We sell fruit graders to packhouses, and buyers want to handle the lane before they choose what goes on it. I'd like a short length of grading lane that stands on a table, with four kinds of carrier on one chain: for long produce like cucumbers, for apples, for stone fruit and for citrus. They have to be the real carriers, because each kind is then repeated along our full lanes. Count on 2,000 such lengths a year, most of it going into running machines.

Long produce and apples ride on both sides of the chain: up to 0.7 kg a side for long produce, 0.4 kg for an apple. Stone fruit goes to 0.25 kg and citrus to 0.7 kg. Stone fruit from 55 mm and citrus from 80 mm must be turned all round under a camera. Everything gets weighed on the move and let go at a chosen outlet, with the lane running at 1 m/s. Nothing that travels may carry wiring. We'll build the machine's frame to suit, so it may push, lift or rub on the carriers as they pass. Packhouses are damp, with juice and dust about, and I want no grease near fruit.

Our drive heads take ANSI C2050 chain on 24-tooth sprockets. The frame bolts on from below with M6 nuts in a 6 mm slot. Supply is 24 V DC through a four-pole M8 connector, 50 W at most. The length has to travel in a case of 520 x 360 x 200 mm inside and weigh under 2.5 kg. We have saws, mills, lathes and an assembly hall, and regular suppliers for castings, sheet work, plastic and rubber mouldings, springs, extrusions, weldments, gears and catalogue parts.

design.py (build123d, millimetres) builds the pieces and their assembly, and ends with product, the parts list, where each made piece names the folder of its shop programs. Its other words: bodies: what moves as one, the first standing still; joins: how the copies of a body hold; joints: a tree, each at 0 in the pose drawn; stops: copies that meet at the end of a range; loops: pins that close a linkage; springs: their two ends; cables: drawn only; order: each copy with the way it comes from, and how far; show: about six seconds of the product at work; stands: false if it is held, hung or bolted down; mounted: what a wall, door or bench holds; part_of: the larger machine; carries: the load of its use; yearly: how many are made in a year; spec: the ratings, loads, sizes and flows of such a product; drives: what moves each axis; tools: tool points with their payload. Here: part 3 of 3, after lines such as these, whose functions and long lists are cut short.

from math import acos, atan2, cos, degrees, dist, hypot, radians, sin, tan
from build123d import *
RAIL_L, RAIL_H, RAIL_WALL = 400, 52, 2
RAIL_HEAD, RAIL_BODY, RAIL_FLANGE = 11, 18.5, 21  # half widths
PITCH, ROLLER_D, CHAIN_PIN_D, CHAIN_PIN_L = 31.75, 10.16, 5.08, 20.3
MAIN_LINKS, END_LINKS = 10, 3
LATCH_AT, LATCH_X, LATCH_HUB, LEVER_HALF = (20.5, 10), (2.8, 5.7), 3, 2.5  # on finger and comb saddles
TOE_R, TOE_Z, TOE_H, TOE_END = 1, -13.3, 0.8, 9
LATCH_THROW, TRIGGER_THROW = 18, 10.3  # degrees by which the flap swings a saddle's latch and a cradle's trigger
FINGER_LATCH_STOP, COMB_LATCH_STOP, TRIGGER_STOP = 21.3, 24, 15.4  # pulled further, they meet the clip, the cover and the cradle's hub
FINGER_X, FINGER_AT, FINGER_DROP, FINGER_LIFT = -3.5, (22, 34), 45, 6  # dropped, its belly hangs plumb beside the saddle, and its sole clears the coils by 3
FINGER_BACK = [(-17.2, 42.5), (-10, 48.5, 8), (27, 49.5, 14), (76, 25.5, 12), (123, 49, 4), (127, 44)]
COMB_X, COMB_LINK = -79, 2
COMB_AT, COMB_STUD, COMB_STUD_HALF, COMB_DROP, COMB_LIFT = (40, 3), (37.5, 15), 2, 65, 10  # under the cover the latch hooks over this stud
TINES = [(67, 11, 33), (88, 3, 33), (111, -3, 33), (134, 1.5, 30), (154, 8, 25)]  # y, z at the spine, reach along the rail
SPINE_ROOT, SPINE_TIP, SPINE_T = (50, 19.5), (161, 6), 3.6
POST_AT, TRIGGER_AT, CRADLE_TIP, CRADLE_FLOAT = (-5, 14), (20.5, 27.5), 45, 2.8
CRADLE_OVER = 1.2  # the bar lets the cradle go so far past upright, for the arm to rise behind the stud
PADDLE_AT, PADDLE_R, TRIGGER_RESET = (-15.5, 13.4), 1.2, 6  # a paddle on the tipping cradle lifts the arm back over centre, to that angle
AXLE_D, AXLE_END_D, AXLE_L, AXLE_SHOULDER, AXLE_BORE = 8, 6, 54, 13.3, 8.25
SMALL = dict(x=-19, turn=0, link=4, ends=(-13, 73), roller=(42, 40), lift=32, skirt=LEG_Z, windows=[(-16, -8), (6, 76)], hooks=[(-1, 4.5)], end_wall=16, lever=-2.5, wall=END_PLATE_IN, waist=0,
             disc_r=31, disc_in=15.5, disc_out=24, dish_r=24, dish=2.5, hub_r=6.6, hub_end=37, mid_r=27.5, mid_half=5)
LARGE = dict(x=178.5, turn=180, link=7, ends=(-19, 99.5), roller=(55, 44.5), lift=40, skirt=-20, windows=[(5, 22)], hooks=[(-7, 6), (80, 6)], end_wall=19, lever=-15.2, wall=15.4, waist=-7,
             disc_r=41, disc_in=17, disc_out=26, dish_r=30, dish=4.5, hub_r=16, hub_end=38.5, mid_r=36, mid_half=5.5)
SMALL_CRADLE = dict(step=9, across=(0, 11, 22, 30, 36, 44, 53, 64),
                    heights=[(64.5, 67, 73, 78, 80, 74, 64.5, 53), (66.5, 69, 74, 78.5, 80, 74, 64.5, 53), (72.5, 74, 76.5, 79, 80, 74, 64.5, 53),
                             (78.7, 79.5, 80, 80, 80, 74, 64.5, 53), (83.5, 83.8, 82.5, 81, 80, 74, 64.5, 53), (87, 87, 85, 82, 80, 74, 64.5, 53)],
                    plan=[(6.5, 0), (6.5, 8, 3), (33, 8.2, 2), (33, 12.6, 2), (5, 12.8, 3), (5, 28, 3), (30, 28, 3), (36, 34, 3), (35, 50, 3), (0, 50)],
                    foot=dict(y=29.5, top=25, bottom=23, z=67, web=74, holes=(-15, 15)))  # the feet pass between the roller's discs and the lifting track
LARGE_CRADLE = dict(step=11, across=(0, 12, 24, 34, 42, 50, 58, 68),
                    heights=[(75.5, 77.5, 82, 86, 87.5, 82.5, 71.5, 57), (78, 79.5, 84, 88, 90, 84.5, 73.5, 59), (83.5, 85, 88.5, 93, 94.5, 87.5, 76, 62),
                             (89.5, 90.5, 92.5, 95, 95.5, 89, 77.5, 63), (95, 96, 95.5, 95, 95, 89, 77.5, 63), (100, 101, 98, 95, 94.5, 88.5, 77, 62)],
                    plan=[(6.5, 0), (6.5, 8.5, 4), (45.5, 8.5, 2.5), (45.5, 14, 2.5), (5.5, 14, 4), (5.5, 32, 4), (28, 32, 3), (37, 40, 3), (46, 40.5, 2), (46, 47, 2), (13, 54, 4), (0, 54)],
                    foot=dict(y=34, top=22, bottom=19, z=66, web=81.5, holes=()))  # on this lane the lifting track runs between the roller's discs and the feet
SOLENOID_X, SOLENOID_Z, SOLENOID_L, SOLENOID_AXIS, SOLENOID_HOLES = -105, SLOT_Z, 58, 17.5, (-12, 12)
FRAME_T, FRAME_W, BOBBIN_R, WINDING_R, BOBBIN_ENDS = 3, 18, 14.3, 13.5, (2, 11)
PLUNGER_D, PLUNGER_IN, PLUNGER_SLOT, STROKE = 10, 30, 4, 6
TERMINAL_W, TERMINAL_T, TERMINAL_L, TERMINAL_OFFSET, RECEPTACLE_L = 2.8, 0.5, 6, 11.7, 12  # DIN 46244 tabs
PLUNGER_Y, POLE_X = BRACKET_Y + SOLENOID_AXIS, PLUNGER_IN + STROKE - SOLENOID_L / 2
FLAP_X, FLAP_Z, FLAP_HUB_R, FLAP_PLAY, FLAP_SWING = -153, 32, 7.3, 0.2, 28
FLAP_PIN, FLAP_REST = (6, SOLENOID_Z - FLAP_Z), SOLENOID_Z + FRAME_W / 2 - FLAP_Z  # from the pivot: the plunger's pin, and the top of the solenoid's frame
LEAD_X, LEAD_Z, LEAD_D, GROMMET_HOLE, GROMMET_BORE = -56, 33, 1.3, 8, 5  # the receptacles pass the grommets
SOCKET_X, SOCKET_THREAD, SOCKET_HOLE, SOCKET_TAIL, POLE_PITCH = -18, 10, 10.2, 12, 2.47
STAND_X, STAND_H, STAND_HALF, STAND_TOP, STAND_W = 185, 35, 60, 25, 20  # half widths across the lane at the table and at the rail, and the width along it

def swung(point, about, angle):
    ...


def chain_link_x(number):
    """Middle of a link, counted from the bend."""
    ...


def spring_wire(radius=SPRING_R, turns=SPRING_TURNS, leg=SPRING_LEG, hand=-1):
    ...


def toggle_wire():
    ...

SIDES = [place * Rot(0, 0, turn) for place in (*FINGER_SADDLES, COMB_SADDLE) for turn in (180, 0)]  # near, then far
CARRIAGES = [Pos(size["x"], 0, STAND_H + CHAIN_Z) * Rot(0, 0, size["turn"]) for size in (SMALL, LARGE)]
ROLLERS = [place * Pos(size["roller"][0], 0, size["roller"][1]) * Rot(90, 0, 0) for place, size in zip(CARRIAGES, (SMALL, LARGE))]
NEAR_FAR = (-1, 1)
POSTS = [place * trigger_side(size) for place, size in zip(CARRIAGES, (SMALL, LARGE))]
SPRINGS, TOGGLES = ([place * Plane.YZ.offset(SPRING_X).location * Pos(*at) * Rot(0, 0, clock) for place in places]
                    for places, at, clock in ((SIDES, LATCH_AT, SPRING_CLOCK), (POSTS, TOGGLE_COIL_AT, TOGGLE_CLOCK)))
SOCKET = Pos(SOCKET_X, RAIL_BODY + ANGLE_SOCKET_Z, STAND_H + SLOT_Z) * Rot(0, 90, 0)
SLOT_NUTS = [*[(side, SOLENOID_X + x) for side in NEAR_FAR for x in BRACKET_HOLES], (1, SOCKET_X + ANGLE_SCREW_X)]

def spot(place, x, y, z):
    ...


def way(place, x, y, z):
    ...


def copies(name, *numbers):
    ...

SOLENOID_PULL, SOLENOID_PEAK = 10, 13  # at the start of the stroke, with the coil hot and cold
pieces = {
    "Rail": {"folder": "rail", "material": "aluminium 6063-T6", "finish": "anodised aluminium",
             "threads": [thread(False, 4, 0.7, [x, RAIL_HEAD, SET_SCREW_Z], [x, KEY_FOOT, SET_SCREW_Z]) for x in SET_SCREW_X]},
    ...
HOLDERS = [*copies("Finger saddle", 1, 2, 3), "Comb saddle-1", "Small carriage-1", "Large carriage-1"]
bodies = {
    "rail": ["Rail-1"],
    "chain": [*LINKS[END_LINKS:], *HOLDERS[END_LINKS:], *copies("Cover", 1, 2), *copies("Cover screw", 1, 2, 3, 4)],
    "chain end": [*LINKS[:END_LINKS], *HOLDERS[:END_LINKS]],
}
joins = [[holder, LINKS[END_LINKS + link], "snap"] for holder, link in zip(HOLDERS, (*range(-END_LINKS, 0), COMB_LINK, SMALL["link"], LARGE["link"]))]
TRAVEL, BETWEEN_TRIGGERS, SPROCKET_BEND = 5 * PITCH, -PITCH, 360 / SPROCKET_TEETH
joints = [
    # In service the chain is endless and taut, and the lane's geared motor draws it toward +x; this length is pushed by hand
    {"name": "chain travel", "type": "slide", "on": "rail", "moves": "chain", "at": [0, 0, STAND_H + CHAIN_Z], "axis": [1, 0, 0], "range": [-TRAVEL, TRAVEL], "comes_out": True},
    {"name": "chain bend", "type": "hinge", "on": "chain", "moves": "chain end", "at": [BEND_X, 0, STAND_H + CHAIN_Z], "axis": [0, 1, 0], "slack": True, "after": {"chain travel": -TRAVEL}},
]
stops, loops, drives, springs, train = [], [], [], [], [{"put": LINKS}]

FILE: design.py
order = [
    {"put": ["Rail-1"]},
    {"put": ["Wear strip-1"], "from": [1, 0, 0], "travel": RAIL_L + 5},
    {"put": copies("Set screw", 1, 2), "from": [0, 1, 0], "travel": 20},
    *[{"put": [f"Slot nut-{n}"], "from": [-1, 0, 0], "travel": round(RAIL_L / 2 + x + 15)} for n, (_, x) in reversed(list(enumerate(SLOT_NUTS, 1)))],
    *[{"put": [f"Slot nut-{n}"], "from": [end, 0, 0], "travel": round(RAIL_L / 2 - STAND_X + 15)} for n, end in ((6, -1), (7, 1))],
    {"group": "socket", "steps": [{"put": ["Socket bracket-1"]}, {"put": ["Socket-1"], "from": [1, 0, 0], "travel": 40}, {"put": ["Socket nut-1"], "from": [-1, 0, 0], "travel": 15}]},
    {"put": ["@socket"], "from": [0, 1, 0], "travel": 20},
    {"put": ["Bracket screw-5"], "from": [0, 1, 0], "travel": 30},
    {"put": copies("Table foot", 1, 2), "from": [0, 0, -1], "travel": 20},
    {"put": copies("Bracket screw", 6, 7), "from": [0, 0, -1], "travel": 40},
]

for n, (name, side) in enumerate(zip(("near", "far"), NEAR_FAR), 1):
    out, y, pulled = [0, side, 0], side * PLUNGER_Y, swung((FLAP_PIN[0] + STROKE, FLAP_PIN[1]), (0, 0), -FLAP_SWING)
    frame_copy, plunger_copy, flap_copy, plugs = f"Solenoid frame-{n}", f"Solenoid plunger-{n}", f"{name.title()} flap-1", copies("Receptacle", 2 * n - 1, 2 * n)
    bodies |= {f"{name} plunger": [plunger_copy, f"Plunger pin-{n}"], f"{name} flap": [flap_copy]}
    joins += [[f"Plunger pin-{n}", plunger_copy, "press"], [f"Grommet-{n}", "Rail-1", "snap"], [f"Rivet nut-{n}", "Rail-1", "crimp"], *[[plug, f"Solenoid winding-{n}", "press"] for plug in plugs]]  # sprung jaws grip the tabs
    joints += [{"name": f"{name} ejector", "type": "slide", "on": "rail", "moves": f"{name} plunger", "at": [SOLENOID_X, y, STAND_H + SOLENOID_Z], "axis": [1, 0, 0], "range": [0, STROKE], "after": {"chain travel": BETWEEN_TRIGGERS}},
               {"name": f"{name} flap", "type": "hinge", "on": "rail", "moves": f"{name} flap", "at": [FLAP_X, y, STAND_H + FLAP_Z], "axis": [0, 1, 0]}]
    loops.append({"type": "slot", "between": [f"{name} flap", f"{name} plunger"], "at": [FLAP_X + FLAP_PIN[0], y, STAND_H + SOLENOID_Z], "axis": [0, 1, 0], "along": [pulled[0] - FLAP_PIN[0], 0, pulled[1] - FLAP_PIN[1]]})
    stops += [{"joint": f"{name} ejector", "at": at, "between": [moving, frame_copy]} for at, moving in ((0, flap_copy), (STROKE, plunger_copy))]
    drives.append({"joint": f"{name} ejector", "by": [frame_copy, plunger_copy], "rated": SOLENOID_PULL, "peak": SOLENOID_PEAK, "speed": 300})
    order += [
        {"put": [f"Grommet-{n}", f"Rivet nut-{n}"], "from": out, "travel": 15},
        {"group": f"{name} ejector", "steps": [
            {"put": [frame_copy, f"Solenoid bobbin-{n}", f"Solenoid winding-{n}", plunger_copy]},
            {"put": [f"Ejector bracket-{n}"], "from": [0, -side, 0], "travel": 10},
            {"put": copies("Solenoid screw", 2 * n - 1, 2 * n), "from": [0, -side, 0], "travel": 10}]},
        {"put": [f"@{name} ejector"], "from": out, "travel": 20},
        {"put": copies("Bracket screw", 2 * n - 1, 2 * n), "from": out, "travel": 40},
        {"group": f"{name} flap", "steps": [{"put": [flap_copy]}, {"put": [f"Flap bush-{n}"], "from": out, "travel": 25}]},
        {"put": [f"@{name} flap"], "from": [-1, 0, 0], "travel": 50},
        {"put": [f"Flap screw-{n}", f"Plunger pin-{n}"], "from": out, "travel": 40},
        {"put": plugs, "from": [1, 0, 0], "travel": TERMINAL_L + 2}]


def hinge(name, on, moves, place, point, **more):
    return {"name": name, "type": "hinge", "on": on, "moves": moves, "at": spot(place, 0, *point), "axis": way(place, 1, 0, 0), **more}


def clipped_on(name, steps):
    return [{"group": name, "steps": steps}, {"put": [f"@{name}"], "from": [0, 0, 1], "travel": 60}]


def latched(name, n, base, holder, copy, place, at, stop, stop_on, path, **more):
    """Enters a sprung latch with spring n, and gives the steps that snap it into its holder."""
    spring_copy, spring_at, wire = HOOKED[n - 1]
    bodies[name] = [copy]
    joins.append([copy, holder, "snap"])
    joints.append(hinge(name, base, name, place, at, range=[0, stop]))
    stops.extend({"joint": name, "at": angle, "between": [copy, other]} for angle, other in ((0, holder), (stop, stop_on)))
    springs.append({"copy": spring_copy, "from": [name, spot(spring_at, *(wire @ 0))], "to": [base, spot(spring_at, *(wire @ 1))]})
    return [{"group": name, "steps": [{"put": [copy]}, {"put": [spring_copy], "from": way(place, 1, 0, 0), "travel": 15}]}, {"put": [f"@{name}"], "path": [way(place, 0, *move) for move in path], **more}]


HOOKED = [(f"{name}-{n}", place, wire) for name, places, wire in (("Trigger spring", SPRINGS, spring_wire()), ("Toggle spring", TOGGLES, toggle_wire())) for n, place in enumerate(places, 1)]
HANDS = [f"{side} finger {k}" for k in (1, 2, 3) for side in ("near", "far")] + ["near comb", "far comb"]
latch_steps, hand_steps = ({holder: [] for holder in HOLDERS[:-2]} for _ in range(2))
for n, (name, side) in enumerate(zip(HANDS, SIDES), 1):
    holder = HOLDERS[(n - 1) // 2]
    if "finger" in name:  # a finger's latch is on the other side of the lane
        m = n + (1 if n % 2 else -1)
        hand, latch_copy, base, at, swing = f"Finger-{n}", f"Finger latch-{m}", "chain end", FINGER_AT, [-FINGER_DROP, FINGER_LIFT]
        opened = {"at": spot(SIDES[m - 1], 0, *LATCH_AT), "axis": way(SIDES[m - 1], 1, 0, 0), "angle": FINGER_LATCH_STOP - 0.3}
        hand_steps[holder].append({"put": [hand], "from": [0, 0, 1], "travel": 50})
        latch_steps[holder] += latched(f"{name} latch", m, base, holder, latch_copy, SIDES[m - 1], LATCH_AT, FINGER_LATCH_STOP, holder, [(6.5, 0), (20, -10), (0, -50)], turn=opened)
    else:
        hand, latch_copy, base, at, swing = f"Comb-{n - 6}", f"Comb latch-{n - 6}", "chain", COMB_AT, [-COMB_DROP, COMB_LIFT]
        hand_steps[holder].append({"put": [hand], "from": way(side, 0, 1, 0), "travel": 40})
        latch_steps[holder] += latched(f"{name} latch", n, base, holder, latch_copy, side, LATCH_AT, COMB_LATCH_STOP, f"Cover-{n - 6}", [(0, 6.5), (3, 0), (0, 40)])
    bodies[name] = [hand]
    joins.append([hand, holder, "snap"])
    joints.append(hinge(f"{name} drop", base, name, side, at, range=swing, after={f"{name} latch": LATCH_THROW}, holds_by=[latch_copy, hand]))  # above 0 it is lifted to be weighed
    stops += [{"joint": f"{name} drop", "at": angle, "between": [hand, holder]} for angle in swing]
latch_steps["Comb saddle-1"] += [{"put": put, "from": [0, 0, 1], "travel": 40} for put in (["Cover-1"], ["Cover-2"], copies("Cover screw", 1, 2, 3, 4))]
for name, holder in zip(("finger carrier 1", "finger carrier 2", "finger carrier 3", "comb carrier"), HOLDERS):
    train += clipped_on(name, [{"put": [holder]}, *hand_steps[holder], *latch_steps[holder]])

for n, (size, place, roller) in enumerate(zip(("Small", "Large"), POSTS, ROLLERS), 1):
    lift = (SMALL, LARGE)[n - 1]["lift"]
    name, holder, cradle_copy, trigger_copy = size.lower(), f"{size} carriage-1", f"{size} cradle-1", f"{size} trigger-1"
    yoke_copy, axle_copy, wheel, wheels = f"Roller yoke-{n}", f"Roller axle-{n}", f"{size} middle disc-1", copies(f"{size} outer disc", 1, 2)
    bodies |= {f"{name} yoke": [yoke_copy], f"{name} roller": [axle_copy, wheel, *wheels], f"{name} cradle": [cradle_copy]}
    joins += [*[[disc, axle_copy, "press"] for disc in (wheel, *wheels)], [yoke_copy, holder, "snap"], [cradle_copy, holder, "snap"]]
    trigger_steps = latched(f"{name} trigger", len(HANDS) + n, "chain", holder, trigger_copy, place, TRIGGER_AT, TRIGGER_STOP, cradle_copy, [(0.1, 7), (60, 0)])
    joints += [{"name": f"{name} roller lift", "type": "slide", "on": "chain", "moves": f"{name} yoke", "at": spot(roller, 0, 0, 0), "axis": [0, 0, 1], "range": [0, lift], "holds_by": "load"},
               {"name": f"{name} roller", "type": "hinge", "on": f"{name} yoke", "moves": f"{name} roller", "at": spot(roller, 0, 0, 0), "axis": [0, 1, 0]},
               {"name": f"{name} cradle", "type": "turn-slide", "on": "chain", "moves": f"{name} cradle", "at": spot(place, 0, *POST_AT), "axis": [0, 0, 1], "about": way(place, 1, 0, 0),
                "range": {"slide": [0, CRADLE_FLOAT], "turn": [-CRADLE_TIP, CRADLE_OVER]}, "after": {f"{name} trigger": TRIGGER_RESET}, "holds_by": "load"}]  # a weigh plate lifts it off its seats, and it falls back
    stops += [*[{"joint": f"{name} roller lift", "at": at, "between": [yoke_copy, holder]} for at in (0, lift)],
              *[{"joint": f"{name} cradle.{move}", "at": at, "between": [cradle_copy, holder]} for move, ends in (("slide", (0, CRADLE_FLOAT)), ("turn", (-CRADLE_TIP, CRADLE_OVER))) for at in ends]]
    train += clipped_on(f"{name} carrier", [
        {"put": [holder]},
        {"group": f"{name} roller", "steps": [
            {"put": [yoke_copy]},
            {"put": [wheel], "from": [0, 0, 1], "travel": 50},
            {"put": [axle_copy], "from": way(roller, 0, 0, 1), "travel": AXLE_L}]},
        {"put": [f"@{name} roller"], "from": [0, 0, 1], "travel": 80},
        {"put": [cradle_copy], "from": [0, 0, 1], "travel": 70},
        *trigger_steps,
        *[{"put": [disc], "path": [way(roller, 0, 0, side * (AXLE_L / 2 - AXLE_SHOULDER + 1)), way(roller, 80, 0, 0)]} for disc, side in zip(wheels, (1, -1))]])
order += [{"group": "chain and carriers", "steps": train}, {"put": ["@chain and carriers"], "from": [-1, 0, 0], "travel": RAIL_L + 30}]

FRUIT_KG = {"finger": 0.7, "comb": 0.4, "small": 0.25, "large": 0.7}  # long produce lies across three fingers
SEATS = [*[(f"Finger-{n}", spot(side, FINGER_X, FINGER_BACK[3][0], FINGER_BACK[3][1] + 1), FRUIT_KG["finger"] / 3) for n, side in enumerate(SIDES[:-2], 1)],
         *[(f"Comb-{n}", spot(side, 0, TINES[2][0], TINES[2][1] + SPINE_T / 2), FRUIT_KG["comb"]) for n, side in enumerate(SIDES[-2:], 1)],
         *[(f"{size} cradle-1", spot(place, 0, 0, form["heights"][0][0]), FRUIT_KG[size.lower()]) for size, place, form in zip(("Small", "Large"), CARRIAGES, (SMALL_CRADLE, LARGE_CRADLE))]]
EJECTORS_UP, EJECTORS_DOWN = ({"near ejector": stroke, "far ejector": stroke} for stroke in (STROKE, 0))
WEDGE_X = (-158, -144)  # a raised flap's wedge begins to move a toe, and has swung it out


def rollers_at(share):
    return {"small roller lift": share * SMALL["lift"], "large roller lift": share * LARGE["lift"]}


def weighing(share):
    """The weigh plates lift the cradles off their seats."""
    return {f"{name} cradle.slide": share * CRADLE_FLOAT for name in ("small", "large")}


def tripped(names, latch, drop):
    """Fingers or combs with their latches open (1) or shut (0), and dropped (1) or level (0)."""
    return {**{f"{name} latch": latch * LATCH_THROW for name in names}, **{f"{name} drop": -drop * (COMB_DROP if "comb" in name else FINGER_DROP) for name in names}}


def tipped(angle, tip):
    """The cradles with their triggers at that angle, and tipped (1) or upright (0)."""
    return {joint: value for name in ("small", "large") for joint, value in ((f"{name} trigger", angle), (f"{name} cradle.turn", -tip * CRADLE_TIP))}


def outlet():
    """The combs and the fingers meet the raised flaps in turn, and fall; past the flaps their latches spring back."""
    (foot, top), pairs = WEDGE_X, [HANDS[k:k + 2] for k in (6, 4, 2, 0)]
    moves = [(foot - COMB_X - TOE_END, tipped(0, 0))]
    for k, x in enumerate([COMB_X, *[chain_link_x(-link) for link in range(1, END_LINKS + 1)]]):
        moves += [(top - x - TOE_END, tripped(pairs[k], 1, 0)), (foot - x - TOE_END + PITCH, {**tripped(sum(pairs[:k], []), 0, 1), **tripped(pairs[k], 1, 1)})]
    moves.append((moves[-1][0] + PITCH / 2, {}))
    return [{"move": {"chain travel": travel, **more}, "seconds": 0.22, "steady": True} for travel, more in moves]


def lead(side, pole):
    """From a receptacle on the upper (1) or lower (-1) tab to the potted back of the socket."""
    start = [SOLENOID_X + SOLENOID_L / 2 - FRAME_T + RECEPTACLE_L, side * PLUNGER_Y, STAND_H + SOLENOID_Z + pole * TERMINAL_OFFSET]
    end = spot(SOCKET, -pole * POLE_PITCH / 2, side * POLE_PITCH / 2, -SOCKET_TAIL)
    across = [["rail", [LEAD_X, wall * (RAIL_BODY + 2), STAND_H + LEAD_Z + pole * 0.8], [0, 1, 0]] for wall in NEAR_FAR] * (side < 0)
    return {"d": LEAD_D, "finish": "black plastic", "through": [["rail", start, [1, 0, 0]], *across, ["rail", end, [1, 0, 0]]]}


product = {
    "name": "Fruit grading lane with four carriers",
    "yearly": 2000,  # lengths like this one: the carriers come from the moulds that supply some twenty lanes a year
    "part_of": "fruit grader",
    "pieces": pieces, "bodies": bodies, "joins": joins, "joints": joints, "loops": loops, "stops": stops, "springs": springs, "order": order, "drives": drives,
    "tools": [{"on": copy, "at": at, "payload_kg": round(kg, 2)} for copy, at, kg in SEATS],
    "carries": [{"on": [copy], "newtons": round(9.81 * kg, 1)} for copy, _, kg in SEATS],
    # One supply rail: 24 V DC from two fused peak-and-hold outputs of the grader's controller; they have freewheel diodes, and the stop button cuts them.
    # Each gives 0.83 A for 20 ms, then holds the flap up with 0.6 A: 10.4 W, where the coil bears 5 W without a pause, so on a table each is on for at most a quarter of any minute. The coil's cut-out guards against a stuck output.
    # It enters at the M8 socket, whose four leads come with their receptacles crimped on, two for each solenoid, either way round. The carriers have no wiring.
    "cables": [lead(side, pole) for side in NEAR_FAR for pole in (1, -1)],
    "spec": {"grams": 2400,  # an estimate: 1.7 kg of rail, chain and carriers, 0.3 kg for each ejector, and 0.1 kg for the feet
             "size": [460, 320, 210], "volts": 24, "watts": 40,
             "work": [{"drive": f"{name} ejector", "by": "motor", "out": f"{name} flap", "travel": 28, "newtons": 100, "rated": SOLENOID_PULL} for name in ("near", "far")]},
    "show": [
        {"move": {"chain travel": -2 * PITCH, **rollers_at(1)}, "seconds": 0.5},
        {"move": {"chain travel": -TRAVEL, "small roller": 360, "large roller": 270}, "seconds": 0.7},
        {"move": {**rollers_at(0), **weighing(0.7), "chain bend": -SPROCKET_BEND}, "seconds": 0.4},
        {"move": {**EJECTORS_UP, **weighing(0), "chain bend": 0}, "seconds": 0.3},
        *[{"move": {"chain travel": x - SMALL["x"] + SMALL["lever"], **tipped(latch * TRIGGER_THROW, 0)}, "seconds": 0.22, "steady": True} for latch, x in enumerate(WEDGE_X)],
        {"move": {"chain travel": -3 * PITCH, **tipped(TRIGGER_STOP, 0)}, "seconds": 0.22, "steady": True},
        {"move": tipped(TRIGGER_RESET, 1), "seconds": 0.5},
        {"move": tipped(TRIGGER_RESET, 0), "seconds": 0.4},
        *outlet(),
        {"move": {**EJECTORS_DOWN, **tripped(HANDS, 1, 1)}, "seconds": 0.2},
        {"move": tripped(HANDS, 1, 0), "seconds": 0.5},
        {"move": {**tripped(HANDS, 0, 0), "chain travel": 0}, "seconds": 0.5},
    ],
    # In a lane the rail is bolted down by its bottom slot; on a table the two feet take the frame's place
    "stands": False, "mounted": ["Rail-1"],
}
